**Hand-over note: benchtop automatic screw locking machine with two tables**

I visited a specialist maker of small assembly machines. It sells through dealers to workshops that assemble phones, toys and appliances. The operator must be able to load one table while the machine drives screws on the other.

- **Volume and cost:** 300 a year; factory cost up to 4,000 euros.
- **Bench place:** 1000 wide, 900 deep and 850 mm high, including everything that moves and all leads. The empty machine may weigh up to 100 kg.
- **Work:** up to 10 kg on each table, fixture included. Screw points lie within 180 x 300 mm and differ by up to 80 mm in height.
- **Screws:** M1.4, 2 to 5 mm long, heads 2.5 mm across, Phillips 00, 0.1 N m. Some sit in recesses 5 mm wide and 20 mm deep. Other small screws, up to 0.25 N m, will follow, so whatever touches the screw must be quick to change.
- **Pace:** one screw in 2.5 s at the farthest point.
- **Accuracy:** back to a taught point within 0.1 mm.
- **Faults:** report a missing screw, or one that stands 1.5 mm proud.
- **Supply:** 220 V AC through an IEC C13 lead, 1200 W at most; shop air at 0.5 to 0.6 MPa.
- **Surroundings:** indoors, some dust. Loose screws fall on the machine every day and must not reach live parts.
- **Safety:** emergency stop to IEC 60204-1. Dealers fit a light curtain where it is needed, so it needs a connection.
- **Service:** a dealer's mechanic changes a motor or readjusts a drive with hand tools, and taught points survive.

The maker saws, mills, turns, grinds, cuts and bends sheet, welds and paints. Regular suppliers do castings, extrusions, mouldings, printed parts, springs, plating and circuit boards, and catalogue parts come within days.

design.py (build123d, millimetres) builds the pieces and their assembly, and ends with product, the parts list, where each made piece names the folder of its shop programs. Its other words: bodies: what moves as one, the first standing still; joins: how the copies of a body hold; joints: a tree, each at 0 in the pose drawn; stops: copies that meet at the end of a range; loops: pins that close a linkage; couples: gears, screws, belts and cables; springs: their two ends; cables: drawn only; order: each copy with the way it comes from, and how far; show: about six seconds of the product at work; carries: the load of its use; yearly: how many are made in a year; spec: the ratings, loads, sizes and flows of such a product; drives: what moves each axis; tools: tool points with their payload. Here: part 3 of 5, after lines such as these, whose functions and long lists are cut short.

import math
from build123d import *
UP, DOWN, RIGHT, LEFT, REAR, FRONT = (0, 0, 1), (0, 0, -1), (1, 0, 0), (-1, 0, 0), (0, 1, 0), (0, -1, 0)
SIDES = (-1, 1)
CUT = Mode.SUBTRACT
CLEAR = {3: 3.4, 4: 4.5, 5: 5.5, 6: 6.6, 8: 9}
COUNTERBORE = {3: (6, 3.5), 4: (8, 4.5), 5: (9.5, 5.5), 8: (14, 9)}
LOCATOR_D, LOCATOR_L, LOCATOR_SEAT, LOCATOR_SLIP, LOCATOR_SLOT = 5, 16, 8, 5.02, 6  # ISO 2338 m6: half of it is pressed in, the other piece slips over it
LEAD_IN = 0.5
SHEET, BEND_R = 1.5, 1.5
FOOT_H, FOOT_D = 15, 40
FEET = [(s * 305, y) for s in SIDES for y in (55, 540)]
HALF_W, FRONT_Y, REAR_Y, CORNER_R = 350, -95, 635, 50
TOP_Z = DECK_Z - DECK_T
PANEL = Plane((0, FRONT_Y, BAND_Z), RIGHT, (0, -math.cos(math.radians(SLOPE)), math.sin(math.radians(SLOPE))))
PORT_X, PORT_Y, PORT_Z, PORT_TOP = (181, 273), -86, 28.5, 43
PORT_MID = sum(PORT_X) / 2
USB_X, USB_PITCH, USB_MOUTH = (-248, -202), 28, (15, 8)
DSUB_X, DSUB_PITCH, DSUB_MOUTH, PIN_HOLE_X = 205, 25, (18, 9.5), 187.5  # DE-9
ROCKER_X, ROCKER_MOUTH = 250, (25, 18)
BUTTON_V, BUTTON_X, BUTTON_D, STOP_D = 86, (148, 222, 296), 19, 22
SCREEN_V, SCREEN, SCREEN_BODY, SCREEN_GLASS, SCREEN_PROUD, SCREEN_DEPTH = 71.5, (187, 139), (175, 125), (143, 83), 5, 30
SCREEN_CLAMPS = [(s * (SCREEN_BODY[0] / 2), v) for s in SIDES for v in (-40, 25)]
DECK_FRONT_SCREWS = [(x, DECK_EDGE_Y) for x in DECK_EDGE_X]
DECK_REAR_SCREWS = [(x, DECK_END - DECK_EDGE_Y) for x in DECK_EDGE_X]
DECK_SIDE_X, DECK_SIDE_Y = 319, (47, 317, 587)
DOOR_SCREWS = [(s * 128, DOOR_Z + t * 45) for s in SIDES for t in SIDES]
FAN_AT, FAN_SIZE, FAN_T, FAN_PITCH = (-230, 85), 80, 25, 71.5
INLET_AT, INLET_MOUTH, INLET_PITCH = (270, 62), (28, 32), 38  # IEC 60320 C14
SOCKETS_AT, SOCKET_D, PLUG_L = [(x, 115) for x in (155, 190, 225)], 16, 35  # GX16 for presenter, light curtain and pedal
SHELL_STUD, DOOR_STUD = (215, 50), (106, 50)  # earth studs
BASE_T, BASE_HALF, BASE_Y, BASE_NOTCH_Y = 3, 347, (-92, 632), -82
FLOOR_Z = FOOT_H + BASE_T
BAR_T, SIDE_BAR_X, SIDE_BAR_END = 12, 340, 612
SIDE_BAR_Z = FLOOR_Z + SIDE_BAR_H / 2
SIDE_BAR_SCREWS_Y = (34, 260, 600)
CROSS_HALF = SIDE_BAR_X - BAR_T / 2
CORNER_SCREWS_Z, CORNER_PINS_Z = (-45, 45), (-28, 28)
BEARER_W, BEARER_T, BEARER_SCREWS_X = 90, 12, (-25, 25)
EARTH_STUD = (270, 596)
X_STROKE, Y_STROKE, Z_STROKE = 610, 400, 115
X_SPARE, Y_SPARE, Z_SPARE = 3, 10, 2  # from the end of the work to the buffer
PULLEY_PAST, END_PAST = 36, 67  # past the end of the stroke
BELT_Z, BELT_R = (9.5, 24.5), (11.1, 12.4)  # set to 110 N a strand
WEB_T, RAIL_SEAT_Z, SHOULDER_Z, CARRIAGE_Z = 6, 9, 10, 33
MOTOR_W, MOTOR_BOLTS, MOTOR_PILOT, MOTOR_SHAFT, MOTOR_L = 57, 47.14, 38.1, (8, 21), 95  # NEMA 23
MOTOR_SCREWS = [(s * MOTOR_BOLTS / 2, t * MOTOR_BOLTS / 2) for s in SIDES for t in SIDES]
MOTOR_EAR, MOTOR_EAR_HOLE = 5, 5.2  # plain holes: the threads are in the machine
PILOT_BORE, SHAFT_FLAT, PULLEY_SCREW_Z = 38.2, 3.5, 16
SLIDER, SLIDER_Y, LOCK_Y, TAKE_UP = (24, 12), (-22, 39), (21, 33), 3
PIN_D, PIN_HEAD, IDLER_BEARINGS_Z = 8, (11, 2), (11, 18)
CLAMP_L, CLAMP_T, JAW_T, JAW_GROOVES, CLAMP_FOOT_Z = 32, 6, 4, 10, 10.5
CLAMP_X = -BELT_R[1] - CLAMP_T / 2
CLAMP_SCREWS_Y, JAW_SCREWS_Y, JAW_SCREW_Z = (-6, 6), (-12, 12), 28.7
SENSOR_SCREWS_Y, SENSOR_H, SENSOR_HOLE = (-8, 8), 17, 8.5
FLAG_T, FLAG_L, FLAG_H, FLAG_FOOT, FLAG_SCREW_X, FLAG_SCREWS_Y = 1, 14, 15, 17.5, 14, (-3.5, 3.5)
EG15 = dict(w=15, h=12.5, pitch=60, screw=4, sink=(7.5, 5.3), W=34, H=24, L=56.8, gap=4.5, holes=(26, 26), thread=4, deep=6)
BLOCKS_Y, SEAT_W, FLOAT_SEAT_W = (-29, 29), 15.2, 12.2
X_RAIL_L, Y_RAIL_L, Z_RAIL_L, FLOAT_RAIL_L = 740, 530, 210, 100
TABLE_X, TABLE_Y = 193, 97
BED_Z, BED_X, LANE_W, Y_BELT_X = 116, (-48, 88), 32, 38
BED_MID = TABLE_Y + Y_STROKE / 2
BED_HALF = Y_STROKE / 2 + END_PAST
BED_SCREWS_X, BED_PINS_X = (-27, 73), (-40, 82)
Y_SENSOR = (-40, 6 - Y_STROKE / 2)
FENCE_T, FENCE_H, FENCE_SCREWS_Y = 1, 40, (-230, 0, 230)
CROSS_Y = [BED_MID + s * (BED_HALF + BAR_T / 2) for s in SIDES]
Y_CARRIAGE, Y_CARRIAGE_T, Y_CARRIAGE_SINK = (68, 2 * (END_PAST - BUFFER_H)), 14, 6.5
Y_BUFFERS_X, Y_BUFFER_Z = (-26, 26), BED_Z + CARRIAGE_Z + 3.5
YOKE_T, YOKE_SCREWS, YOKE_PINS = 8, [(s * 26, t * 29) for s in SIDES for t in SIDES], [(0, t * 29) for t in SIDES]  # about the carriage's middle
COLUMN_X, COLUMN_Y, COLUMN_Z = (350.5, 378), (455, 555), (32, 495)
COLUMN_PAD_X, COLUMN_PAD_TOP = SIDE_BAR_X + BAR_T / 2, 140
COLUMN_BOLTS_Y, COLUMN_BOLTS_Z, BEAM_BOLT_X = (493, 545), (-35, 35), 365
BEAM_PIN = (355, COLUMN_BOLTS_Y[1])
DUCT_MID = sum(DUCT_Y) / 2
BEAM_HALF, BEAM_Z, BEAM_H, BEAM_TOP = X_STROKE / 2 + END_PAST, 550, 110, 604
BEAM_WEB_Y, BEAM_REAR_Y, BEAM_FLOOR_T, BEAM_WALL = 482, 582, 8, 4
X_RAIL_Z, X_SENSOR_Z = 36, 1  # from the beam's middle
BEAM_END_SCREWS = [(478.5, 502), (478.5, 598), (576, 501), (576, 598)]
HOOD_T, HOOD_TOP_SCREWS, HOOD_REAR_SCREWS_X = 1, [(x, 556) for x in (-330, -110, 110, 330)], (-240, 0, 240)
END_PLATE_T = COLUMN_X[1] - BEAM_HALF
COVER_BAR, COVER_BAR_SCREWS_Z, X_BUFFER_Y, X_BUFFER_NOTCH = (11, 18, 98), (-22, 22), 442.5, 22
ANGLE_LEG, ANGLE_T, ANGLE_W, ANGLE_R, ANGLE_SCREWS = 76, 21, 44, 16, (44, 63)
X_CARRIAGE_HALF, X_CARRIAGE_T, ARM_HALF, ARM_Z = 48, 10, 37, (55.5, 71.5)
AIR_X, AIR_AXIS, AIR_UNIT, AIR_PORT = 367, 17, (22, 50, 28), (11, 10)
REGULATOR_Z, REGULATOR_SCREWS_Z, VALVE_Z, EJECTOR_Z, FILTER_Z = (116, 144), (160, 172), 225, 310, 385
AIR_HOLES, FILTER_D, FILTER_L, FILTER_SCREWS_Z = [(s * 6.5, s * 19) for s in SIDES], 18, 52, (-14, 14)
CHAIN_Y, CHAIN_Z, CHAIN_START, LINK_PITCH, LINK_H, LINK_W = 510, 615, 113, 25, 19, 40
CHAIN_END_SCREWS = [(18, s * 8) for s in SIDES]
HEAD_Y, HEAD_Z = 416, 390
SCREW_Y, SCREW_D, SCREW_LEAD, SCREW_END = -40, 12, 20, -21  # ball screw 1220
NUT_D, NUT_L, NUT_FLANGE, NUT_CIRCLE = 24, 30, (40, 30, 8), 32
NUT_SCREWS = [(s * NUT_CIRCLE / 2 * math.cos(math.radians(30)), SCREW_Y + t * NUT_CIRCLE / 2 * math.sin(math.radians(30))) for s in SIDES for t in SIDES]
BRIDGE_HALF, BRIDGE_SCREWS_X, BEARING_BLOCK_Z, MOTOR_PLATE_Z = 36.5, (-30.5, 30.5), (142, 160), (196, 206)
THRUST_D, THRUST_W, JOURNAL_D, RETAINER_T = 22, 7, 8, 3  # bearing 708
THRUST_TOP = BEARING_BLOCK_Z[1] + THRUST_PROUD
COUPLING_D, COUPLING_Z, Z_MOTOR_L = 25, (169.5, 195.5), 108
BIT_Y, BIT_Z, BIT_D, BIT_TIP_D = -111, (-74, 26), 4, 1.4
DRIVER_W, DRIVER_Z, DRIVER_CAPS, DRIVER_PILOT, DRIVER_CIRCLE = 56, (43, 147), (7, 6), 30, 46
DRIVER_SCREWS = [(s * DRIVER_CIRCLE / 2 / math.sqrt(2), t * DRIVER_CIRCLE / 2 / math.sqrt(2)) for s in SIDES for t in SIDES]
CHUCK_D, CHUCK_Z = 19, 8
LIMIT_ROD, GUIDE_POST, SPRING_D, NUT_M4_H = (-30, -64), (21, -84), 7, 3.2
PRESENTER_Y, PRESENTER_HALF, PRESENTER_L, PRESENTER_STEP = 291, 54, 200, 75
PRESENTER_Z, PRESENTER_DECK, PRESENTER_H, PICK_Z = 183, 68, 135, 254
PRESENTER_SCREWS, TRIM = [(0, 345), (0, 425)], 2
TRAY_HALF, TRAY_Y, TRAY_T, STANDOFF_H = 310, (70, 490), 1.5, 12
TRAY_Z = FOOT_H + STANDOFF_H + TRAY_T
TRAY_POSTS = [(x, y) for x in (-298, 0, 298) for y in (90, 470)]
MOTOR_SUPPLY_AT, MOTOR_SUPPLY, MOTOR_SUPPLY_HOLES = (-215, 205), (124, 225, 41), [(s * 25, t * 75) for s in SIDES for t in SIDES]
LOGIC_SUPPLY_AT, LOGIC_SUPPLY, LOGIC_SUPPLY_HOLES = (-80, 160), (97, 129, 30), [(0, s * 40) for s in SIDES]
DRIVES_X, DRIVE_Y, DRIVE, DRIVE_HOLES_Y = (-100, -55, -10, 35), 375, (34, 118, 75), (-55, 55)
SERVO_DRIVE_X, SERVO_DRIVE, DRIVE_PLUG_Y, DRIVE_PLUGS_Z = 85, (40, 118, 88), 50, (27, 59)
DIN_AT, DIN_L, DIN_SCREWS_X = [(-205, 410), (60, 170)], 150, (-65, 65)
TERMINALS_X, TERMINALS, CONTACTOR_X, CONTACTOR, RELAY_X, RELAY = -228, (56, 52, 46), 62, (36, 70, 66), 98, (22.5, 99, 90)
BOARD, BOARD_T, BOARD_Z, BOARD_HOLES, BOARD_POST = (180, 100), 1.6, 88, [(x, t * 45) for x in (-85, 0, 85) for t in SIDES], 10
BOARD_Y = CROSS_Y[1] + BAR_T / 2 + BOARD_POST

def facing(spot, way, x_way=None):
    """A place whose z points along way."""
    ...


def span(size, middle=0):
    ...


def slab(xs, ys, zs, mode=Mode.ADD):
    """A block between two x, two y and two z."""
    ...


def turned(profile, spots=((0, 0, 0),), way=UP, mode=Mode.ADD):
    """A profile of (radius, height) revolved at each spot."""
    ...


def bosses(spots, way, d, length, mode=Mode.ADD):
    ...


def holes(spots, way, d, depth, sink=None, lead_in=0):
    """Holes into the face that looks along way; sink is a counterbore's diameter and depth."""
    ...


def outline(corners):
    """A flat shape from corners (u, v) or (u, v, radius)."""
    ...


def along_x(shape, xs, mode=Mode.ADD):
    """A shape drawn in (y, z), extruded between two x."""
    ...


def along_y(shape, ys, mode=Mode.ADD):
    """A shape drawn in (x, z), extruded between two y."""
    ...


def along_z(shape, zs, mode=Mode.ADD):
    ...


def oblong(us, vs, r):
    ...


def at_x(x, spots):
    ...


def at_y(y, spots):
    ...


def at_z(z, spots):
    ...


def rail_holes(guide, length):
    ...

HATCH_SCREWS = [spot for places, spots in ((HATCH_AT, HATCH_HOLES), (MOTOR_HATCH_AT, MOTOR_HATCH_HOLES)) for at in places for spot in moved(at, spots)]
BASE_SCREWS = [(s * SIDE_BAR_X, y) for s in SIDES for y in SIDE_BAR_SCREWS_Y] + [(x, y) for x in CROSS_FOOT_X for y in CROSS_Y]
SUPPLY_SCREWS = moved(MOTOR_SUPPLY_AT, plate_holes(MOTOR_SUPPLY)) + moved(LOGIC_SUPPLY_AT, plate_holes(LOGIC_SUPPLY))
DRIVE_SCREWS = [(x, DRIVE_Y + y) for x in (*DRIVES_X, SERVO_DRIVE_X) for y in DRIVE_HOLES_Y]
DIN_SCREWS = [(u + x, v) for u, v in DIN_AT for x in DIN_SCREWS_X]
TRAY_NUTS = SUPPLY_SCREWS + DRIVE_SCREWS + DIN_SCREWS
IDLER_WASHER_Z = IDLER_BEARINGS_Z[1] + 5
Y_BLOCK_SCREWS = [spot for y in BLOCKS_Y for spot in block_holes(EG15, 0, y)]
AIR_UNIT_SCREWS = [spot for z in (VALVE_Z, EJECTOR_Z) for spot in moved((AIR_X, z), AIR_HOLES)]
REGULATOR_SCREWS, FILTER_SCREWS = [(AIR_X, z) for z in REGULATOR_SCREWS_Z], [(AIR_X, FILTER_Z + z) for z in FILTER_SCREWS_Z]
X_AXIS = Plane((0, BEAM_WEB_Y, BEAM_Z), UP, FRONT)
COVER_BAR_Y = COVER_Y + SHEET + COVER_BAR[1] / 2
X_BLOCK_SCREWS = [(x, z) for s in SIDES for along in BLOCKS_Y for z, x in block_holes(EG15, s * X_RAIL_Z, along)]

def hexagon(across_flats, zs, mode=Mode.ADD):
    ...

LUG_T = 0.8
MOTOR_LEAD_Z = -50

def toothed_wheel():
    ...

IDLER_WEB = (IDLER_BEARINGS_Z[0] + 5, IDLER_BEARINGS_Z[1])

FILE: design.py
def make_idler():
    web, seat = IDLER_WEB, 15.99 / 2  # N7 for the 625 bearings
    with BuildPart() as idler:
        add(toothed_wheel())
        turned([(0, 0), (seat, 0), (seat, web[0]), (6.5, web[0]), (6.5, web[1]), (seat, web[1]), (seat, CARRIAGE_Z), (0, CARRIAGE_Z)], mode=CUT)
    return idler.part


def make_belt(stroke):
    with BuildPart() as belt:
        with BuildSketch(Plane.XY.offset(BELT_Z[0])):
            SlotCenterToCenter(stroke + 2 * PULLEY_PAST, 2 * BELT_R[1], rotation=90)
            SlotCenterToCenter(stroke + 2 * PULLEY_PAST, 2 * BELT_R[0], rotation=90, mode=CUT)
        extrude(amount=BELT_Z[1] - BELT_Z[0])
    return belt.part


def make_home_sensor():
    with BuildPart() as sensor:
        slab(span(13), span(24), (0, 3))
        slab(span(13), span(6), (3, SENSOR_H))
        slab(span(5), span(6), (6.5, SENSOR_H), CUT)
        holes([(0, y, 3) for y in SENSOR_SCREWS_Y], UP, CLEAR[3], 3)
    return sensor.part


THRUST_Z = THRUST_TOP - 2 * THRUST_W
LOCKNUT_H, DRIVE_END_D = 8, 6
COUPLING_SCREWS = [(DRIVE_END_D / 2 - 0.5, COUPLING_Z[0] + 5), (SHAFT_FLAT, COUPLING_Z[1] - 5)]  # the flat and height of each


def make_ball_screw():
    """Ends machined for the bearings, an M8 x 1 locknut and the coupling."""
    step, end = BEARING_BLOCK_Z[1] + LOCKNUT_H + 1, MOTOR_PLATE_Z[1] - MOTOR_SHAFT[1] - 3
    with BuildPart() as screw:
        turned([(0, SCREW_END), (SCREW_D / 2 - 1, SCREW_END), (SCREW_D / 2, SCREW_END + 1), (SCREW_D / 2, THRUST_Z), (JOURNAL_D / 2, THRUST_Z), (JOURNAL_D / 2, step), (DRIVE_END_D / 2, step), (DRIVE_END_D / 2, end), (0, end)])
        slab(span(DRIVE_END_D), (-DRIVE_END_D, -COUPLING_SCREWS[0][0]), (step + 2, end), CUT)
    return screw.part


def make_ball_nut():
    with BuildPart() as nut:
        Cylinder(NUT_FLANGE[0] / 2, NUT_FLANGE[2], align=(Align.CENTER, Align.CENTER, Align.MIN))
        slab(span(NUT_FLANGE[0]), span(NUT_FLANGE[1]), (0, NUT_FLANGE[2]), Mode.INTERSECT)
        bosses([(0, 0, 0)], DOWN, NUT_D, NUT_L)
        holes([(0, 0, NUT_FLANGE[2])], UP, SCREW_D + 0.1, NUT_FLANGE[2] + NUT_L)
        holes([(x, y - SCREW_Y, NUT_FLANGE[2]) for x, y in NUT_SCREWS], UP, CLEAR[4], NUT_FLANGE[2])
    return nut.part


def make_locknut():
    with BuildPart() as nut:
        hexagon(13, (RETAINER_T + 0.5, LOCKNUT_H))
        bosses([(0, 0, 0)], UP, 12, RETAINER_T + 0.5)
        holes([(0, 0, LOCKNUT_H)], UP, JOURNAL_D, LOCKNUT_H)
    return nut.part


def make_coupling():
    (low, top), r = COUPLING_Z, COUPLING_D / 2
    middle = (low + top) / 2
    with BuildPart() as coupling:
        turned([(DRIVE_END_D / 2, low), (r, low), (r, middle - 3), (r - 2, middle - 3), (r - 2, middle + 3), (r, middle + 3), (r, top),
                (MOTOR_SHAFT[0] / 2, top), (MOTOR_SHAFT[0] / 2, middle), (DRIVE_END_D / 2, middle)])
        holes([(0, -r, z) for _, z in COUPLING_SCREWS], FRONT, 4, r)
    return coupling.part


LINK_WALL, LINK_STUD = 2, 5


def link_cheeks(x, reach, outer, play=0):
    """A pair of side plates round the pin at x, reaching toward the other pin: outer ones have the hole, inner ones the stud."""
    r = LINK_H / 2
    with BuildSketch() as cheek:
        with Locations((x, 0)):
            Circle(r)
        with Locations((x + reach / 2, 0)):
            Rectangle(abs(reach), LINK_H)
        with Locations((x + math.copysign(LINK_PITCH, reach), 0)):
            Circle(r + 0.3, mode=CUT)
        if outer:
            with Locations((x, 0)):
                SlotOverall(LINK_STUD + 0.21 + play, LINK_STUD + 0.2, mode=CUT) if play else Circle(LINK_STUD / 2 + 0.1, mode=CUT)
    face = LINK_W / 2 - (0 if outer else LINK_WALL + 0.2)
    for s in SIDES:
        along_y(cheek.sketch, (s * face, s * (face - LINK_WALL)))
        if not outer:
            bosses([(x, s * face, 0)], (0, s, 0), LINK_STUD, LINK_WALL)


def make_chain_link():
    with BuildPart() as link:
        link_cheeks(0, LINK_PITCH - 4, True)
        link_cheeks(LINK_PITCH, 4 - LINK_PITCH, False)
        for s in SIDES:
            slab(span(5, LINK_PITCH / 2), (s * LINK_W / 2, s * (LINK_W / 2 - 2 * LINK_WALL)), span(LINK_H))
            slab(span(10, LINK_PITCH / 2), span(LINK_W - 2 * LINK_WALL - 1), (s * LINK_H / 2, s * (LINK_H / 2 - 1.8)))
    return link.part


def chain_end(outer, floor):
    with BuildPart() as end:
        link_cheeks(0, 15, outer, outer * 1.0)
        face = LINK_W / 2 - (0 if outer else LINK_WALL + 0.2)
        for s in SIDES:
            slab((11, LINK_PITCH + 1), (s * face, s * (face - LINK_WALL)), span(LINK_H))
        slab((11, LINK_PITCH + 1), span(2 * face), (floor, floor + 2.5))
        holes(at_z(floor + 2.5, CHAIN_END_SCREWS), UP, CLEAR[4], 2.5)
    return end.part


def make_chain_anchor():
    return chain_end(False, BEAM_TOP + HOOD_T - CHAIN_Z)


def make_chain_head():
    return chain_end(True, -LINK_H / 2)


# ---------------------------------------------------------------- servo driver, bought

def make_driver_motor():
    """The motor with its two black end caps; z = 0 is its flange."""
    length, square = DRIVER_Z[1] - DRIVER_Z[0], oblong(span(DRIVER_W), span(DRIVER_W), 5)
    with BuildPart() as motor:
        along_z(square, (0, DRIVER_CAPS[0]))
        along_z(square, (length - DRIVER_CAPS[1], length))
        along_z(oblong(span(DRIVER_W - 6), span(DRIVER_W - 6), 3), (DRIVER_CAPS[0], length - DRIVER_CAPS[1]))
        bosses([(0, 0, 0)], DOWN, DRIVER_PILOT, 3)
        turned([(0, -3), (6.03, -3), (6.03, 11.9), (15.1, 11.9), (15.1, 62.1), (0, 62.1)], mode=CUT)
        holes(at_z(0, DRIVER_SCREWS), DOWN, 4, 9)
    return motor.part


def make_driver_sleeve():
    """The green extrusion between the caps."""
    zs = (DRIVER_CAPS[0], DRIVER_Z[1] - DRIVER_Z[0] - DRIVER_CAPS[1])
    with BuildPart() as sleeve:
        along_z(oblong(span(DRIVER_W), span(DRIVER_W), 5), zs)
        along_z(oblong(span(DRIVER_W - 6), span(DRIVER_W - 6), 3), zs, CUT)
    return sleeve.part


BIT_LATCH_Z, BIT_STEP_Z = BIT_Z[1] - 14, -33


def make_driver_chuck():
    """The spindle: a half-moon drives the bit, and a ball latch holds it."""
    low, end, latch, r = CHUCK_Z - DRIVER_Z[0], BIT_Z[1] - DRIVER_Z[0], BIT_LATCH_Z - DRIVER_Z[0], CHUCK_D / 2
    with BuildPart() as chuck:
        turned([(0, low), (6, low), (7, low + 1), (7, low + 5), (r, low + 6), (r, low + 19), (r - 1.5, low + 19), (r - 1.5, low + 21), (r, low + 21), (r, -4), (6, -4), (6, 12), (15, 12), (15, 62), (0, 62)])
        holes([(0, 0, low)], DOWN, BIT_D + 0.04, end - low)
        slab((0.02, BIT_D), span(BIT_D + 1), (end - 5, end))
        bosses([(BIT_D / 2 + 0.6, -2, latch)], REAR, 2, 4)
    return chuck.part


def make_bit():
    """PH00 on a 4 mm half-moon shank."""
    low, top = BIT_Z
    with BuildPart() as bit:
        turned([(0, low), (0.3, low), (BIT_TIP_D / 2, low + 0.9), (BIT_TIP_D / 2, BIT_STEP_Z - 1), (BIT_D / 2, BIT_STEP_Z), (BIT_D / 2, BIT_LATCH_Z - 1.2), (BIT_D / 2 - 0.45, BIT_LATCH_Z - 0.6),
                (BIT_D / 2 - 0.45, BIT_LATCH_Z + 0.6), (BIT_D / 2, BIT_LATCH_Z + 1.2), (BIT_D / 2, top - LEAD_IN), (BIT_D / 2 - LEAD_IN, top), (0, top)])
        slab((0, BIT_D), span(BIT_D), (top - 5, top), CUT)
        for s in SIDES:
            for t in SIDES:
                slab((s * 0.2, s * 2), (t * 0.2, t * 2), (low, low + 1.5), CUT)
    return bit.part


def make_driver_socket():
    with BuildPart() as socket:
        turned([(0, 0), (8, 0), (8, 5), (6, 5), (6, 10), (0, 10)])
    return socket.part


PLUG_H = 42


def make_driver_plug():
    with BuildPart() as plug:
        turned([(6, 5), (9.5, 5), (9.5, 12), (6.5, 12), (6.5, 28), (5.2, PLUG_H), (0, PLUG_H), (0, 10), (6, 10)])
    return plug.part


def make_fitting():
    """Push-in fitting, M5 to 6 mm tube."""
    with BuildPart() as fitting:
        hexagon(9, (0, 5))
        turned([(0, -3), (2.5, -3), (2.5, 0), (4.5, 0), (4.5, 12), (3.8, 12), (3.8, 13.5), (4.8, 13.5), (4.8, 15), (0, 15)])
        holes([(0, 0, 15)], UP, 2.4, 18, (6, 11))
    return fitting.part


# ---------------------------------------------------------------- presenter, bought; the origin is the middle of its lower front edge

PRESENTER_FOOT, RAIL_GAP, DISC_D = 7, 1.6, 34
PICK_Y = HEAD_Y + BIT_Y - PRESENTER_Y
DISC_Y = PICK_Y + DISC_D / 2 - 1.5


def make_presenter_frame():
    """The black foot and side cheeks."""
    step, deck, top = PRESENTER_STEP, PRESENTER_DECK, PRESENTER_H + 2
    with BuildPart() as frame:
        slab(span(2 * PRESENTER_HALF), (0, PRESENTER_L), (0, PRESENTER_FOOT))
        for s in SIDES:
            along_x(outline([(0, 0), (PRESENTER_L, 0), (PRESENTER_L, top, 10), (step, top, 8), (step, deck), (0, deck, 4)]), (s * PRESENTER_HALF, s * (PRESENTER_HALF + 3)))
            along_x(oblong((step - 10, step + 50), (PRESENTER_FOOT + 2, deck + 20), 25), (s * PRESENTER_HALF, s * (PRESENTER_HALF + 5.5)))
        holes([(x, y - PRESENTER_Y, 0) for x, y in PRESENTER_SCREWS], DOWN, 4, PRESENTER_FOOT)
    return frame.part


def make_presenter_case():
    """With the hopper and the gate through which the rail leaves it."""
    step, deck, wall = PRESENTER_STEP, PRESENTER_DECK, 3
    inner = PRESENTER_HALF - wall
    with BuildPart() as case:
        along_x(outline([(0, PRESENTER_FOOT), (PRESENTER_L, PRESENTER_FOOT), (PRESENTER_L, PRESENTER_H), (step, PRESENTER_H, 2), (step, deck), (0, deck, 2)]), span(2 * PRESENTER_HALF))
        along_y(outline([(-inner, PRESENTER_H), (-inner, 70), (-20, 35), (20, 35), (inner, 70), (inner, PRESENTER_H)]), (step + 20, PRESENTER_L - wall), CUT)
        slab((-7, 16), (step, step + 20), (deck, deck + 17), CUT)
        slab(span(8), (0, 10), (deck - 14, deck), CUT)
        holes([(x, y - PRESENTER_Y, PRESENTER_FOOT) for x, y in PRESENTER_SCREWS], DOWN, 6, 5)
        bosses([(s * 33, PICK_Y, deck) for s in SIDES], UP, 5, 3)  # the light barrier's screws
        turned([(0, 0), (4, 0), (3.6, 1.2), (2, 2), (1.2, 2), (1.2, 0.5), (0, 0.5)], [(x, 0, 24) for x in (-25, 0, 25)], FRONT)
    return case.part


def make_presenter_lid():
    with BuildPart() as lid:
        slab(span(2 * PRESENTER_HALF), (PRESENTER_STEP + 2, PRESENTER_L), (PRESENTER_H, PRESENTER_H + 2.5))
        along_z(oblong((-36, -20), (150, 175), 4), (PRESENTER_H + 1, PRESENTER_H + 2.5), CUT)
    return lid.part


def make_presenter_escapement():
    """Rail, hold-down, notched disc and the plate in front of them."""
    deck, top = PRESENTER_DECK, PICK_Z - PRESENTER_Z
    with BuildPart() as works:
        slab(span(26), (-2, 0), (42, deck))
        slab(span(40), (-2, DISC_Y + DISC_D / 2), (deck, deck + 1.5))
        slab(span(8), (-2, 0), (deck - 14, deck), CUT)
        bosses([(x, -2, z) for x in (-8.5, 8.5) for z in (48, 61)], FRONT, 5, 1.5)
        bosses([(0, DISC_Y, deck)], UP, DISC_D, top - deck)
        for k in range(4):
            a = k * math.pi / 2
            holes([((DISC_Y - PICK_Y) * math.sin(a), DISC_Y - (DISC_Y - PICK_Y) * math.cos(a), top)], UP, RAIL_GAP, 1.5)
        for s in SIDES:
            slab((s * RAIL_GAP / 2, s * (RAIL_GAP / 2 + 1.5)), (DISC_Y + DISC_D / 2 - 1, PRESENTER_L - 15), (deck, top))
        slab((12, 15), (DISC_Y + 10, PRESENTER_STEP), (deck, deck + 21))
        slab((-2, 15), (DISC_Y + 19, PRESENTER_STEP + 10), (top + 2, top + 4))
        slab((12, 30), (PRESENTER_STEP - 2, PRESENTER_STEP), (deck + 12, deck + 23))
        bosses([(23, PRESENTER_STEP - 2, deck + 18)], FRONT, 6, 2.5)
        bosses([(13.5, DISC_Y + 22, deck + 21), (13.5, DISC_Y + 36, deck + 21)], UP, 3, 2)
        bosses([(6, DISC_Y + 25, top + 4)], UP, 5, 2)
    return works.part


def make_presenter_eye():
    """One half of the light barrier across the pickup point."""
    with BuildPart() as eye:
        slab(span(10), span(12), (0, 6))
    return eye.part


DISPLAY_AT, DISPLAY = (28, 112), (40, 32)


def make_presenter_display():
    with BuildPart() as panel:
        along_z(oblong(span(DISPLAY[0]), span(DISPLAY[1]), 1.5), (0, 1))
    return panel.part


def make_presenter_digits():
    with BuildPart() as window:
        slab(span(28), (1, 13), (1, 1.3))
    return window.part


def make_presenter_key(d):
    with BuildPart() as key:
        bosses([(0, 0, 1)], UP, d, 0.6)
    return key.part


# ---------------------------------------------------------------- panel parts, bought; z = 0 is the panel's face

def make_screen_case():
    with BuildPart() as case:
        with BuildSketch():
            RectangleRounded(*SCREEN, 2)
        extrude(amount=SCREEN_PROUD)
        chamfer(edges().group_by(Axis.Z)[-1], 1)
        slab(span(SCREEN_BODY[0]), span(SCREEN_BODY[1]), (-SCREEN_DEPTH, 0))
        slab(span(SCREEN[0] - 14), span(SCREEN[1] - 6), (SCREEN_PROUD - 1, SCREEN_PROUD), CUT)
        for x, v in SCREEN_CLAMPS:
            slab(span(8, x), span(8.2, v), (-16.1, -9.9), CUT)
    return case.part


def make_screen_face():
    with BuildPart() as face:
        slab(span(SCREEN[0] - 14), span(SCREEN[1] - 6), (SCREEN_PROUD - 1, SCREEN_PROUD))
        slab(span(SCREEN_GLASS[0]), span(SCREEN_GLASS[1]), (0, SCREEN_PROUD), CUT)
    return face.part


def make_screen_glass():
    with BuildPart() as glass:
        slab(span(SCREEN_GLASS[0]), span(SCREEN_GLASS[1]), (SCREEN_PROUD - 1, SCREEN_PROUD - 0.3))
    return glass.part


def make_screen_clamp():
    """Hooks into the case; its screw bears on the back of the panel."""
    with BuildPart() as clamp:
        slab((-4, 10), span(8), (-16, -10))
        holes([(5.5, 0, -10)], UP, 4, 6)
    return clamp.part


def make_button():
    with BuildPart() as button:
        turned([(0, -30), (8, -30), (8, -14), (BUTTON_D / 2, -14), (BUTTON_D / 2, 0), (11.5, 0), (11.5, 0.8), (10.3, 2), (8, 2), (8, -1), (0, -1)])
        for s in SIDES:
            slab(span(0.6, s * 4), span(3), (-36, -30))
    return button.part


def make_button_cap():
    with BuildPart() as cap:
        turned([(0, -1), (7.8, -1), (7.8, 2), (7.2, 2.6), (0, 2.6)])
    return cap.part


def make_stop_switch():
    with BuildPart() as switch:
        turned([(0, -42), (10, -42), (10, -16), (STOP_D / 2, -16), (STOP_D / 2, 0), (14.5, 0), (14.5, 5), (12.5, 8), (0, 8)])
        for s in SIDES:
            slab(span(0.8, s * 5), span(5), (-49, -42))
    return switch.part

def make_mushroom():
    with BuildPart() as cap:
        turned([(0, 8), (11, 8), (11, 12), (17, 12.5), (18, 14), (18, 19), (16.5, 21.5), (11, 23.2), (0, 24)])
    return cap.part


def make_usb_socket():
    with BuildPart() as socket:
        along_z(oblong(span(USB_PITCH + 9), span(11), 5), (-SHEET - 8, -SHEET))
        slab(span(18), span(10), (-SHEET - 28, -SHEET))
        slab(span(USB_MOUTH[0]), span(USB_MOUTH[1]), (-SHEET, 0))
        slab(span(12.5), span(5.2), (-9, 0), CUT)  # USB type A
        slab(span(11), (0.3, 2.1), (-9, -0.5))
        holes([(s * USB_PITCH / 2, 0, -SHEET) for s in SIDES], UP, 3, 8)
    return socket.part


def make_dsub():
    """DE-9, female."""
    with BuildPart() as socket:
        along_z(oblong(span(31), span(12.5), 1.5), (-SHEET - 6, -SHEET))
        slab(span(19), span(10.5), (-SHEET - 14, -SHEET))
        along_z(outline([(-7, -4, 2), (7, -4, 2), (8.4, 4, 2), (-8.4, 4, 2)]), (-SHEET, 4.5))
        holes([((k - 2) * 2.77, 1.42, 4.5) for k in range(5)] + [((k - 1.5) * 2.77, -1.42, 4.5) for k in range(4)], UP, 1.1, 4)
        holes([(s * DSUB_PITCH / 2, 0, -SHEET) for s in SIDES], UP, 3, 6)
    return socket.part


def make_jack_screw():
    with BuildPart() as screw:
        hexagon(5, (0, 4.5))
        bosses([(0, 0, 0)], DOWN, 3, 6)
        holes([(0, 0, 4.5)], UP, 2.6, 3.5)
    return screw.part


def make_power_switch():
    """Two catches snap in behind the plate."""
    w = ROCKER_MOUTH[0] / 2
    with BuildPart() as switch:
        along_z(oblong(span(28), span(21.5), 1), (0, 2))
        slab(span(ROCKER_MOUTH[0]), span(ROCKER_MOUTH[1]), (-18, 0))
        for s in SIDES:
            along_y(outline([(s * w, -SHEET), (s * (w + 0.7), -SHEET), (s * w, -8)]), span(8))
            slab((s * (w - 1), s * (w - 2)), span(ROCKER_MOUTH[1]), (-12, -0.5), CUT)
            for t in SIDES:
                slab(span(0.8, s * 5), span(6.3, t * 4.5), (-26, -18))
    return switch.part


BOOT_GRIP = 1  # its collar is stretched over the switch


def make_switch_boot():
    """Covers the switch's live tabs"""
    w, h = ROCKER_MOUTH
    with BuildPart() as boot:
        along_z(oblong(span(w + 4), span(h + 3), 1), (-34, -12))
        slab(span(w), span(h), (-33, -18), CUT)
        slab(span(w - BOOT_GRIP), span(h - BOOT_GRIP), (-18, -12), CUT)
        holes([(s * 5, t * 4.5, -34) for s in SIDES for t in SIDES], DOWN, 3.2, 1)
    return boot.part


def make_rocker():
    with BuildPart() as rocker:
        along_y(outline([(-9.5, 2), (9.5, 2), (9.5, 6), (0, 3.8), (-9.5, 2.8)]), span(16))
    return rocker.part


def make_inlet():
    """IEC 60320 C14 with a fuse drawer, and a filter behind."""
    with BuildPart() as inlet:
        along_z(oblong(span(INLET_PITCH + 9), span(INLET_MOUTH[1] + 4), 6), (0, 3))
        slab(span(INLET_MOUTH[0]), span(INLET_MOUTH[1]), (-38, 0))
        along_z(outline([(-12.2, -3), (12.2, -3), (12.2, 8), (7.5, 13.3), (-7.5, 13.3), (-12.2, 8)]), (-14, 3), CUT)
        slab(span(22), (-14, -6), (2, 3), CUT)
        for x, y in ((-7, 3), (0, 7), (7, 3)):
            slab(span(2, x), span(4, y), (-14, -1))
        holes([(s * INLET_PITCH / 2, 0, 3) for s in SIDES], UP, CLEAR[3], 3)
    return inlet.part


def make_signal_socket():
    with BuildPart() as socket:
        turned([(0, -12), (SOCKET_D / 2, -12), (SOCKET_D / 2, 0), (9.5, 0), (9.5, 2), (SOCKET_D / 2, 2), (SOCKET_D / 2, 7), (6.5, 7), (6.5, -2), (0, -2)])
    return socket.part


def make_signal_plug():
    """GX16, keyed; its ring screws on the socket."""
    with BuildPart() as plug:
        turned([(SOCKET_D / 2, 2.5), (9.2, 2.5), (9.2, 11), (7.5, 11), (7.5, PLUG_L - 8), (5.5, PLUG_L - 6), (5.5, PLUG_L), (0, PLUG_L), (0, 7), (SOCKET_D / 2, 7)])
    return plug.part


def make_socket_cap():
    """On the pedal's socket while no pedal is used, and on the light curtain's until a curtain or a guard is connected."""
    with BuildPart() as cap:
        turned([(SOCKET_D / 2, 2.5), (9.2, 2.5), (9.2, 9), (0, 9), (0, 7), (SOCKET_D / 2, 7)])
    return cap.part


def make_fan():
    with BuildPart() as fan:
        along_z(oblong(span(FAN_SIZE), span(FAN_SIZE), 4), (0, FAN_T))
        holes([(0, 0, FAN_T)], UP, FAN_SIZE - 4, FAN_T)
        bosses([(0, 0, 1)], UP, 32, FAN_T - 2)
        slab(span(FAN_SIZE - 2), span(3), (1, 3))
        slab(span(3), span(FAN_SIZE - 2), (1, 3))
        with Locations((0, 0, FAN_T / 2 + 1)), PolarLocations(25, 7):
            Box(22, 20, 1.2, rotation=(40, 0, 0))
        holes([(s * FAN_PITCH / 2, t * FAN_PITCH / 2, 0) for s in SIDES for t in SIDES], DOWN, 4, 10)
    return fan.part


# ---------------------------------------------------------------- electrics and air, bought

def make_supply(size, screws):
    """A perforated case with its terminals at the +y end."""
    w, l, h = size
    with BuildPart() as supply:
        slab(span(w), span(l), (0, h))
        slab(span(w - 4), (l / 2 - 16, l / 2), (h / 2 + 2, h), CUT)
        with Locations((0, -12, h)), GridLocations(10, 1, int(w / 10) - 2, 1):
            Box(4, l - 60, 3, mode=CUT)
        holes(at_z(0, screws), DOWN, 4, 6)
    return supply.part


def make_drive(size):
    """Stands on its heat sink's foot: the supply's plug in front, the signals' and the motor's behind."""
    w, l, h = size
    with BuildPart() as drive:
        slab(span(w), span(l), (0, 3))
        slab(span(w), span(2 * DRIVE_PLUG_Y - 10), (3, h))
        slab(span(12), span(2 * DRIVE_PLUG_Y), span(26, DRIVE_PLUGS_Z[1]))
        slab(span(12), (0, DRIVE_PLUG_Y), span(24, DRIVE_PLUGS_Z[0]))
        for k in range(8):
            slab((-w / 2, 6 - w / 2), span(6, 10 * k - 35), (3, h), CUT)
        holes([(0, y, 3) for y in DRIVE_HOLES_Y], UP, CLEAR[4], 3)
    return drive.part


def make_din_rail():
    """EN 60715, 35 x 7.5."""
    half = [(13.5, 0), (13.5, 6.5), (17.5, 6.5), (17.5, 7.5), (12.5, 7.5), (12.5, 1)]
    with BuildPart() as rail:
        along_x(outline(half + [(-y, z) for y, z in half[::-1]]), span(DIN_L))
        holes([(x, 0, 1) for x in DIN_SCREWS_X], UP, CLEAR[4], 1)
    return rail.part


def make_din_unit(w, l, h):
    """A contactor, a relay or a row of terminals; its foot clips under the rail's lips."""
    with BuildPart() as unit:
        slab(span(w), span(l), (7.5, h - 12))
        slab(span(w), span(l - 30), (h - 12, h))
        for s in SIDES:
            along_x(outline([(s * 17.5, 7.5), (s * 17.5, 6.5), (s * 16.9, 6.5), (s * 17.6, 4), (s * 19, 4), (s * 19, 7.5)]), span(w))
    return unit.part


AIR_TOP, AIR_LEAD_Z = (18, 24, 42), 35  # the coil or the switch on a unit


def make_air_unit(silencer=0):
    """The valve with its coil, or the ejector with its vacuum switch and silencer; the ports lie in line along y."""
    w, l, h = AIR_UNIT
    with BuildPart() as unit:
        slab(span(w), span(l), (0, h))
        slab(span(AIR_TOP[0]), span(AIR_TOP[1]), (h, AIR_TOP[2]))
        for s in SIDES:
            bosses([(0, s * l / 2, AIR_AXIS)], (0, s, 0), *AIR_PORT)
        if silencer:
            bosses([(4, 19, h)], UP, 10, silencer)
        holes([(-x, y, h) for x, y in AIR_HOLES], UP, CLEAR[4], h)
    return unit.part


def make_regulator():
    """Hand valve, regulator and water trap on one bracket: the inlet and the knob behind, the outlet on top; y = 0 is the column."""
    (low, top), w = REGULATOR_Z, AIR_UNIT[0]
    with BuildPart() as unit:
        slab(span(w), (0, 2), (low, REGULATOR_SCREWS_Z[1] + 6))
        slab(span(w), (2, 30), REGULATOR_Z)
        bosses([(0, AIR_AXIS, low)], DOWN, w - 1, 62)
        bosses([(0, AIR_AXIS, top)], UP, *AIR_PORT)
        bosses([(0, 30, z) for z in (low + 7, top - 7)], REAR, 12, 10)
        holes([(0, 2, z) for z in REGULATOR_SCREWS_Z], REAR, CLEAR[4], 2)
    return unit.part


def make_vacuum_filter():
    r, end = FILTER_D / 2, FILTER_L / 2
    with BuildPart() as unit:
        turned([(0, -end), (5, -end), (5, 10 - end), (r, 10 - end), (r, end - 10), (5, end - 10), (5, end), (0, end)], [(0, 0, AIR_AXIS)], REAR)
    return unit.part


FILTER_CLIP_T = 2


def make_filter_clip():
    """The filter snaps in, and is pulled out by hand for cleaning."""
    with BuildPart() as clip:
        slab(span(10), span(38), (0, FILTER_CLIP_T))
        slab(span(6), span(12), (0, AIR_AXIS))
        bosses([(0, -6, AIR_AXIS)], REAR, FILTER_D + 3, 12)
        bosses([(0, -6, AIR_AXIS)], REAR, FILTER_D, 12, CUT)
        slab(span(FILTER_D - 1), span(12), (AIR_AXIS, AIR_AXIS + FILTER_D), CUT)
        holes([(0, y, FILTER_CLIP_T) for y in FILTER_SCREWS_Z], UP, CLEAR[4], FILTER_CLIP_T)
    return clip.part


# ---------------------------------------------------------------- where each copy goes, in the order of assembly

PLACES, BODIES, JOINS, SCREWS, ORDER = {}, {"frame": []}, [], {}, []
HERE, HEAD = Location(), Pos(0, HEAD_Y, HEAD_Z)


def fit(piece, *places, body="frame"):
    """Places copies of a piece and gives their names."""
    row = PLACES.setdefault(piece, [])
    names = [f"{piece}-{len(row) + k + 1}" for k in range(len(places))]
    row.extend(places)
    BODIES.setdefault(body, []).extend(names)
    return names


def join(names, others, how):
    JOINS.extend([a, b, how] for a, b in zip(names, others * len(names) if len(others) == 1 else others))
    return names


def toward(frame, way):
    return [round(v, 4) + 0 for v in (frame * Pos(way)).position - frame.position]


def put(names, way=UP, travel=60, frame=HERE):
    return {"put": names, "from": toward(frame, way), "travel": travel}


def group(name, steps, way, travel, frame=HERE):
    return [{"group": name, "steps": steps}, put(["@" + name], way, travel, frame)]


def screws(kind, d, length, spots, way, frame=HERE, body="frame", sunk=0, locked=False):
    """The step that drives screws at spots on a face that looks along way; sunk is their counterbore's depth."""
    name = f"{kind} screw M{d}x{length}" + ", thread lock" * locked
    SCREWS[name] = (kind, d, length)
    return put(fit(name, *(frame * facing(Vector(spot) - Vector(way) * sunk, way) for spot in spots), body=body), way, length + sunk + 3, frame)


def clinch_nuts(d, spots, way, sheet, frame=HERE, body="frame"):
    return put(join(fit(f"Clinch nut M{d}", *(frame * facing(spot, way) for spot in spots), body=body), sheet, "press"), way, 8)


def locating_pins(spots, way, seats, frame=HERE, body="frame", proud=LOCATOR_L - LOCATOR_SEAT):
    """The step that presses two dowels into a face that looks along way."""
    places = (frame * facing(Vector(spot) - Vector(way) * (LOCATOR_L - proud), way) for spot in spots)
    return put(join(fit("Dowel 5x16", *places, body=body), seats, "press"), way, LOCATOR_L, frame)


LUGS = {}


def earth_stud(place, sheet, t, *stacks):
    """A clinched stud on a spot that is masked bare, with a nut on each stack of ring terminals; a stack gives each lead's turn by its name."""
    steps, z = [put(join(fit("Earth stud", place), sheet, "press"), DOWN, 20, place)], t
    for stack in stacks:
        for lead, turn in stack.items():
            LUGS[lead] = place * Location((0, 0, z), (0, 0, turn))
            steps.append(put(fit("Ring terminal", LUGS[lead]), UP, 20, place))
            z += LUG_T
        steps.append(put(fit("Nut M4", place * Pos(0, 0, z)), UP, 20, place))
        z += NUT_M4_H
    return steps


def guideway(name, guide, length, frame, blocks, fixed, moving, screw_length):
    """A rail, its screws and then its blocks, slid on from the -y end; frame is the middle of the rail's seat."""
    rail = fit(name + " rail", frame, body=fixed)
    steps = [put(rail, UP, 40, frame),
             screws("Cap", guide["screw"], screw_length, [(0, y, guide["h"]) for y in rail_holes(guide, length)], UP, frame, fixed, guide["sink"][1])]
    for y, body in sorted(zip(blocks, moving), reverse=True):
        steps.append(put(fit(name + " block", frame * Pos(0, y, 0), body=body), FRONT, length / 2 + y + guide["L"], frame))
    return steps


def motor(name, frame, fixed, turning):
    return fit(name, frame, body=fixed) + fit(name + " shaft", frame, body=turning)


def home_sensor(frame, body="frame"):
    return [put(fit("Home sensor", frame, body=body), UP, 30, frame), screws("Button", 3, 8, [(0, y, 3) for y in SENSOR_SCREWS_Y], UP, frame, body)]


def flag(frame, body):
    return [put(fit("Flag", frame, body=body), DOWN, 30, frame), screws("Button", 3, 6, [(FLAG_SCREW_X, y, -FLAG_T) for y in FLAG_SCREWS_Y], DOWN, frame, body, locked=True)]


BELT_AXES = {}


def belt_drive(axis, frame, stroke, carriage_y, body):
    """Motor, tensioner, idler, belt and clamp of one axis; frame lies on the motor's face, midway between the wheels."""
    drive, idle, clamp = (frame * Pos(0, y, 0) for y in (stroke / 2 + PULLEY_PAST, -stroke / 2 - PULLEY_PAST, carriage_y))
    wheel, idler = axis + " pulley", axis + " idler"
    unit, pulley = motor("Axis motor", drive, "frame", wheel), fit("Pulley", drive, body=wheel)
    steps = group(axis + " motor", [put(unit), put(pulley, UP, 30, frame), screws("Set", 4, 5, [(SHAFT_FLAT + 5, 0, PULLEY_SCREW_Z)], RIGHT, drive, wheel, locked=True),
                                    screws("Set", 4, 5, [(0, MOTOR_SHAFT[0] / 2 + 5, PULLEY_SCREW_Z)], REAR, drive, wheel, locked=True),
                                    put(fit("Signal plug", drive * facing((0, -MOTOR_W / 2, MOTOR_LEAD_Z), FRONT)), FRONT, 15, drive)], DOWN, 140, frame)
    steps.append(screws("Cap", 4, 12, at_z(-MOTOR_EAR, MOTOR_SCREWS), DOWN, drive))
    block = fit("Tensioner", idle)
    steps += [{"group": axis + " tensioner", "steps": [put(block), put(join(fit("Idler pin", idle), block, "press"), DOWN, 45, frame)]},
              {"put": [f"@{axis} tensioner"], "path": [toward(frame, (0, 0, -28)), toward(frame, (0, -80, 0))]},
              screws("Button", 4, 16, [(0, y, WEB_T) for y in LOCK_Y], UP, idle)]
    rim = fit("Idler", idle, body=idler)
    bearings = [put(join(fit("Idler bearing outer", idle * Pos(0, 0, z), body=idler), rim, "press") + fit("Idler bearing inner", idle * Pos(0, 0, z)), way, 20, frame)
                for z, way in zip(IDLER_BEARINGS_Z, (DOWN, UP))]
    bearings.insert(1, put(fit("Bearing spacer", idle * Pos(0, 0, IDLER_WEB[0])), UP, 20, frame))
    steps += [*group(axis + " idler", [put(rim), *bearings], UP, 30, frame), put(fit("Washer M3", idle * Pos(0, 0, IDLER_WASHER_Z)), UP, 15, frame),
              screws("Button", 3, 6, [(0, 0, IDLER_WASHER_Z + 0.5)], UP, idle, locked=True)]
    belt, grip = fit(axis[0] + " belt", frame), fit("Belt clamp", clamp, body=body)
    steps += [{"put": belt, "in_place": "wound"}, put(grip, UP, 40, frame), put(fit("Belt jaw", clamp, body=body), UP, 40, frame),
              screws("Cap", 3, 10, [(JAW_T - BELT_R[0], y, JAW_SCREW_Z) for y in JAW_SCREWS_Y], RIGHT, clamp, body)]
    BELT_AXES[axis] = dict(frame=frame, drive=drive, idle=idle, motor=unit, pulley=pulley[0], idler=rim[0], belt=belt[0], clamp=grip[0], body=body)
    return steps


# Base plate and electrical tray
base = fit("Base plate", Pos(0, 0, FOOT_H))
ORDER += [put(base), put(join(fit("Standoff", *(Pos(x, y, FOOT_H) for x, y in TRAY_POSTS)), base, "press"), DOWN, 20),
          clinch_nuts(3, at_z(FLOOR_Z, HATCH_SCREWS), UP, base), *earth_stud(Pos(*EARTH_STUD, FOOT_H), base, BASE_T, {"inlet": 0}, {"base to shell": 90, "terminals": 180}),
          put(fit("Foot", *(Pos(x, y, FOOT_H) for x, y in FEET)), DOWN, 20), put(fit("Nut M6", *(Pos(x, y, FLOOR_Z) for x, y in FEET)), UP, 15)]
tray = fit("Tray", Pos(0, 0, TRAY_Z - TRAY_T))
steps = [put(tray), clinch_nuts(4, at_z(TRAY_Z - TRAY_T, TRAY_NUTS), DOWN, tray)]
for name, at, spots in (("Motor supply", MOTOR_SUPPLY_AT, MOTOR_SUPPLY_HOLES), ("Logic supply", LOGIC_SUPPLY_AT, LOGIC_SUPPLY_HOLES)):
    seat = Pos(*at, TRAY_Z)
    steps += group(name.lower(), [put(fit(name + " plate", seat)), put(fit(name, seat * Pos(0, 0, TRAY_T))), screws("Button", 4, 6, at_z(0, spots), DOWN, seat)], UP, 60)
steps.append(screws("Button", 4, 6, at_z(TRAY_Z + TRAY_T, SUPPLY_SCREWS), UP))
din = fit("DIN rail", *(Pos(*at, TRAY_Z) for at in DIN_AT))
steps += [put(fit("Stepper drive", *(Pos(x, DRIVE_Y, TRAY_Z) for x in DRIVES_X)) + fit("Servo drive", Pos(SERVO_DRIVE_X, DRIVE_Y, TRAY_Z)), UP, 100),
          screws("Button", 4, 8, at_z(TRAY_Z + 3, DRIVE_SCREWS), UP), put(din), screws("Button", 4, 6, at_z(TRAY_Z + 1, DIN_SCREWS), UP),
          put(join(fit("Terminals", Pos(TERMINALS_X, DIN_AT[0][1], TRAY_Z)), din[:1], "snap"), UP, 90),
          put(join(fit("Contactor", Pos(CONTACTOR_X, DIN_AT[1][1], TRAY_Z)) + fit("Safety relay", Pos(RELAY_X, DIN_AT[1][1], TRAY_Z)), din[1:], "snap"), UP, 110)]
ORDER += group("tray", steps, UP, 40) + [screws("Button", 4, 8, at_z(TRAY_Z, TRAY_POSTS), UP)]

# The Y units between the cross bars, then the side bars
TABLES = [Pos(s * TABLE_X, BED_MID, BED_Z) for s in SIDES]
HOME_Y = TABLE_Y + Y_SPARE - BED_MID
front_bar, rear_bar = (fit("Cross bar", Pos(0, y, 0)) for y in CROSS_Y)
Y_BUFFERS = [fit("Buffer", *(facing((s * TABLE_X + x, BED_MID + t * BED_HALF, Y_BUFFER_Z), (0, -t, 0)) for s in SIDES for x in Y_BUFFERS_X)) for t in SIDES]
corner_pins = lambda bar, y: [locating_pins([(s * CROSS_HALF, y, SIDE_BAR_Z + z) for z in CORNER_PINS_Z], (s, 0, 0), bar) for s in SIDES]
steps, Y_CARRIAGES = [put(rear_bar), *corner_pins(rear_bar, CROSS_Y[1]), put(Y_BUFFERS[1], FRONT, 15)], []
for n, bed in enumerate(TABLES, 1):
    body, top = f"table {n}", bed * Pos(0, HOME_Y, CARRIAGE_Z)
    y_bed, y_carriage = fit("Y bed", bed), fit("Y carriage", top, body=body)
    Y_CARRIAGES += y_carriage
    unit = [put(y_bed), *(locating_pins([(x, s * BED_HALF, SHOULDER_Z / 2) for x in BED_PINS_X], (0, s, 0), y_bed, bed) for s in SIDES),
            *belt_drive(f"Y{n}", bed * Pos(Y_BELT_X, 0, 0), Y_STROKE, HOME_Y, body),
            *guideway("Y", EG15, Y_RAIL_L, bed * Pos(0, 0, RAIL_SEAT_Z), [HOME_Y + y for y in BLOCKS_Y], "frame", [body] * 2, 16),
            *home_sensor(bed * Pos(*Y_SENSOR, SHOULDER_Z)),
            *group(f"Y{n} carriage", [put(y_carriage), locating_pins(at_z(Y_CARRIAGE_T, YOKE_PINS), UP, y_carriage, top, body), *flag(top * Pos(Y_SENSOR[0], 0, 0), body)], UP, 40),
            screws("Cap", 4, 12, at_z(Y_CARRIAGE_T, Y_BLOCK_SCREWS), UP, top, body, Y_CARRIAGE_SINK),
            screws("Cap", 3, 16, [(Y_BELT_X + CLAMP_X, y, Y_CARRIAGE_T) for y in CLAMP_SCREWS_Y], UP, top, body, COUNTERBORE[3][1])]
    for s, side in zip(SIDES, BED_X):
        unit += [put(fit("Fence", bed * Pos(side + s * FENCE_T / 2, 0, 0)), (s, 0, 0), 20),
                 screws("Button", 3, 6, [(side + s * FENCE_T, y, SHOULDER_Z / 2) for y in FENCE_SCREWS_Y], (s, 0, 0), bed)]
    steps += group(f"Y{n} unit", unit, FRONT, 60)
bar_screws = [(s * TABLE_X + x, BED_Z + SHOULDER_Z / 2) for s in SIDES for x in BED_SCREWS_X] + [(x, TOP_Z - BEARER_T / 2) for x in BEARER_SCREWS_X]
steps += [put(fit("Bearer", Pos(0, BED_MID, TOP_Z - BEARER_T))), screws("Cap", 5, 20, at_y(CROSS_Y[1] + BAR_T / 2, bar_screws), REAR),
          *group("front bar", [put(front_bar), *corner_pins(front_bar, CROSS_Y[0]), put(Y_BUFFERS[0], REAR, 15)], FRONT, 40), screws("Cap", 5, 20, at_y(CROSS_Y[0] - BAR_T / 2, bar_screws), FRONT),
          screws("Hexagon", 4, 30, [(s * TABLE_X + Y_BELT_X, CROSS_Y[0] - BAR_T / 2, BED_Z - SLIDER[1] / 2) for s in SIDES], FRONT)]
SIDE_BARS = {}
for s in SIDES:
    SIDE_BARS[s] = fit("Side bar", Location((s * SIDE_BAR_X, 0, SIDE_BAR_Z), (0, 90 - 90 * s, 0)))
    steps += [put(SIDE_BARS[s], (s, 0, 0)),
              screws("Cap", 5, 16, [(s * COLUMN_PAD_X, y, SIDE_BAR_Z + z) for y in CROSS_Y for z in CORNER_SCREWS_Z], (s, 0, 0), sunk=COUNTERBORE[5][1])]
ORDER += group("frame", steps, UP, 200) + [screws("Button", 6, 16, at_z(FOOT_H, BASE_SCREWS), DOWN)]
BOARD_PLACE = facing((0, BOARD_Y, BOARD_Z), REAR, LEFT)
ORDER += [put(fit("Board post", *(BOARD_PLACE * Pos(x, y, -BOARD_POST) for x, y in BOARD_HOLES)), REAR, 15), put(fit("Control board", BOARD_PLACE), REAR, 40),
          screws("Button", 3, 6, at_z(BOARD_T, BOARD_HOLES), UP, BOARD_PLACE)]

# The console: TIG welded and ground, powder coated, fitted out, and lowered over the frame
front, right, left, rear = (fit(name + " panel", HERE) for name in ("Front", "Right", "Left", "Rear"))
usb_plate, switch_plate = fit("USB plate", Pos(-PORT_MID, 0, 0)), fit("Switch plate", Pos(PORT_MID, 0, 0))
join(front + front + rear + rear + usb_plate + usb_plate + switch_plate + switch_plate, left + right + left + right + front + left + front + right, "weld")
steps = [put(front), put(right, RIGHT, 120), put(left, LEFT, 120), put(rear, REAR), put(usb_plate + switch_plate, DOWN, 40),
         clinch_nuts(3, at_z(TOP_Z - SHEET, DECK_FRONT_SCREWS), DOWN, front), clinch_nuts(3, at_z(TOP_Z - SHEET, DECK_REAR_SCREWS), DOWN, rear),
         *(clinch_nuts(3, [(s * DECK_SIDE_X, y, TOP_Z - SHEET) for y in DECK_SIDE_Y], DOWN, side) for s, side in zip(SIDES, (left, right)))]
INLET_SCREWS = [(INLET_AT[0] + s * INLET_PITCH / 2, INLET_AT[1]) for s in SIDES]
stud = facing((SHELL_STUD[0], REAR_Y, SHELL_STUD[1]), FRONT, RIGHT)
steps += [clinch_nuts(3, at_y(REAR_Y - SHEET, INLET_SCREWS + DOOR_SCREWS), FRONT, rear), *earth_stud(stud, rear, SHEET, {"shell": 0, "shell to door": 180})]
slope, screen = PANEL.location, PANEL.location * Pos(0, SCREEN_V, 0)
clamps = [screen * Location((x, v, 0), (0, 0, 180 * (x < 0))) for x, v in SCREEN_CLAMPS]
steps.append(put(fit("Screen case", screen) + fit("Screen face", screen) + fit("Screen glass", screen), UP, 50, slope))
for clamp in clamps:
    steps += [put(fit("Screen clamp", clamp), RIGHT, 12, clamp), screws("Cap", 4, 16, [(5.5, 0, -SHEET - 16)], DOWN, clamp)]
BUTTONS = {x: slope * Pos(x, BUTTON_V, 0) for x in (*(-x for x in BUTTON_X[::-1]), *BUTTON_X)}
for (x, place), colour in zip(BUTTONS.items(), ("Yellow", "Green", "Blue", "Red", "Green")):
    steps += [put(fit("Button", place) + fit(colour + " cap", place), UP, 45, slope), put(fit("Button nut", place * Pos(0, 0, -SHEET - 3)), DOWN, 36, slope)]
stop = BUTTONS[BUTTON_X[2]]
steps += [put(fit("Emergency stop", stop) + fit("Mushroom", stop), UP, 60, slope), put(fit("Stop nut", stop * Pos(0, 0, -SHEET - 4)), DOWN, 48, slope)]
port = lambda x: facing((x, PORT_Y, PORT_Z), FRONT, RIGHT)
power_switch = fit("Power switch", port(ROCKER_X))
steps += [put(fit("USB socket", *map(port, USB_X)) + fit("Debug socket", port(DSUB_X)), REAR, 20),
          screws("Button", 3, 8, [(x + s * USB_PITCH / 2, PORT_Y, PORT_Z) for x in USB_X for s in SIDES], FRONT),
          put(fit("Jack screw", *(port(DSUB_X + s * DSUB_PITCH / 2) for s in SIDES)), FRONT, 20),
          put(join(power_switch, switch_plate, "snap") + fit("Rocker", port(ROCKER_X)), FRONT, 45), put(join(fit("Switch boot", port(ROCKER_X)), power_switch, "press"), REAR, 25)]  # the boot is stretched on
back = lambda at, y=REAR_Y: facing((at[0], y, at[1]), REAR, LEFT)
rear_sockets = [name for poles, at in zip(("Five", "Four", "Three"), SOCKETS_AT) for name in fit(f"{poles} pole socket", back(at))]
steps += [put(fit("Mains inlet", back(INLET_AT)) + rear_sockets, REAR, 50), screws("Button", 3, 8, at_y(REAR_Y + 3, INLET_SCREWS), REAR),
          put(fit("Socket nut", *(back(at, REAR_Y - SHEET - 3) for at in SOCKETS_AT)), FRONT, 20),
          put(fit("Fan", facing((FAN_AT[0], REAR_Y - SHEET, FAN_AT[1]), FRONT, RIGHT)), FRONT, 40),
          screws("Button", 4, 10, at_y(REAR_Y, [(FAN_AT[0] + s * FAN_PITCH / 2, FAN_AT[1] + t * FAN_PITCH / 2) for s in SIDES for t in SIDES]), REAR)]
shell_screws = [(s * SIDE_BAR_X, y) for s in SIDES for y in SIDE_BAR_SCREWS_Y[::2]]
ORDER += group("console", steps, UP, 200) + [put(fit("Washer M6", *(Pos(x, y, TOP_Z) for x, y in shell_screws)), UP, 10), screws("Button", 6, 16, at_z(TOP_Z + 1.6, shell_screws), UP)]

# The bridge
for s, name in zip(SIDES, ("Left column", "Right column")):
    round_pin, diamond = (facing((s * (SIDE_BAR_X - BAR_T / 2), y, SIDE_BAR_Z), (s, 0, 0), REAR) for y in COLUMN_BOLTS_Y)
    ORDER += [put(join(fit("Dowel 6x24", round_pin) + fit("Column diamond pin", diamond), SIDE_BARS[s], "press"), (s, 0, 0), 30),
              put(fit(name, HERE), (s, 0, 0)),
              screws("Cap", 8, 35, [(s * COLUMN_X[1], y, SIDE_BAR_Z + z) for y in COLUMN_BOLTS_Y for z in COLUMN_BOLTS_Z], (s, 0, 0), sunk=COUNTERBORE[8][1])]
on_column = lambda z: facing((AIR_X, COLUMN_Y[1], z), REAR, LEFT)
filter_clip = fit("Filter clip", on_column(FILTER_Z))
ORDER += [put(fit("Regulator", Pos(AIR_X, COLUMN_Y[1], 0)) + fit("Valve", on_column(VALVE_Z)) + fit("Ejector", on_column(EJECTOR_Z)) + filter_clip, REAR),
          screws("Button", 4, 8, at_y(COLUMN_Y[1] + FILTER_CLIP_T, REGULATOR_SCREWS + FILTER_SCREWS), REAR), screws("Cap", 4, 35, at_y(COLUMN_Y[1] + AIR_UNIT[2], AIR_UNIT_SCREWS), REAR),
          put(join(fit("Vacuum filter", on_column(FILTER_Z)), filter_clip, "snap"), REAR, 30),
          locating_pins([(s * BEAM_PIN[0], BEAM_PIN[1], COLUMN_Z[1]) for s in SIDES], UP, ["Left column-1", "Right column-1"]), put(fit("Beam", HERE))]
for s in SIDES:
    bolts = screws("Cap", 8, 25, [(s * BEAM_BOLT_X, y, COLUMN_Z[1] + BEAM_FLOOR_T) for y in COLUMN_BOLTS_Y], UP)
    corner = Location((s * COLUMN_X[0], DUCT_MID, COLUMN_Z[1]), (0, 0, 90 - 90 * s))
    ORDER += [{"put": bolts["put"], "path": [[0, 0, 28], [s * 30, 0, 0]]}, put(fit("Corner bracket", corner), LEFT, 100, corner),
              screws("Cap", 5, 20, [(-x, 0, -ANGLE_T) for x in ANGLE_SCREWS], DOWN, corner, sunk=7), screws("Cap", 5, 20, [(-ANGLE_T, 0, -z) for z in ANGLE_SCREWS], LEFT, corner, sunk=7)]
beam = X_AXIS.location
ORDER += belt_drive("X", beam, X_STROKE, 0, "X carriage") + home_sensor(beam * Pos(X_SENSOR_Z, X_STROKE / 2, WEB_T))
for s in SIDES:
    ORDER += guideway("X", EG15, X_RAIL_L, beam * Pos(s * X_RAIL_Z, 0, RAIL_SEAT_Z), BLOCKS_Y, "frame", ["X carriage"] * 2, 16)
carriage = Pos(0, BEAM_WEB_Y - CARRIAGE_Z, BEAM_Z)
x_carriage = fit("X carriage", carriage, body="X carriage")
ORDER += group("X carriage", [put(x_carriage), *flag(beam * Pos(X_SENSOR_Z, 0, CARRIAGE_Z), "X carriage")], FRONT, 40)
ORDER += [screws("Cap", 4, 10, at_y(-X_CARRIAGE_T, X_BLOCK_SCREWS), FRONT, carriage, "X carriage", COUNTERBORE[4][1]),
          screws("Cap", 3, 16, [(x, -X_CARRIAGE_T, CLAMP_X) for x in CLAMP_SCREWS_Y], FRONT, carriage, "X carriage")]
X_BUFFERS, outside = [], BEAM_HALF + END_PLATE_T
for s, name in zip(SIDES, ("Left end plate", "Right end plate")):
    out = (s, 0, 0)
    X_BUFFERS += fit("Buffer", facing((s * (BEAM_HALF - COVER_BAR[0]), X_BUFFER_Y, BEAM_Z), (-s, 0, 0)))
    steps = [put(fit(name, Pos(s * BEAM_HALF, 0, 0))), put(fit("Cover bar", Location((s * BEAM_HALF, COVER_BAR_Y, BEAM_Z), (0, 90 - 90 * s, 0))), (-s, 0, 0)),
             screws("Countersunk", 4, 16, [(s * outside, COVER_BAR_Y, BEAM_Z + z) for z in COVER_BAR_SCREWS_Z], out), put(X_BUFFERS[-1:], (-s, 0, 0), 15)]
    ORDER += group(name.lower(), steps, out, 50) + [screws("Countersunk", 5, 16, at_x(s * outside, BEAM_END_SCREWS), out)]
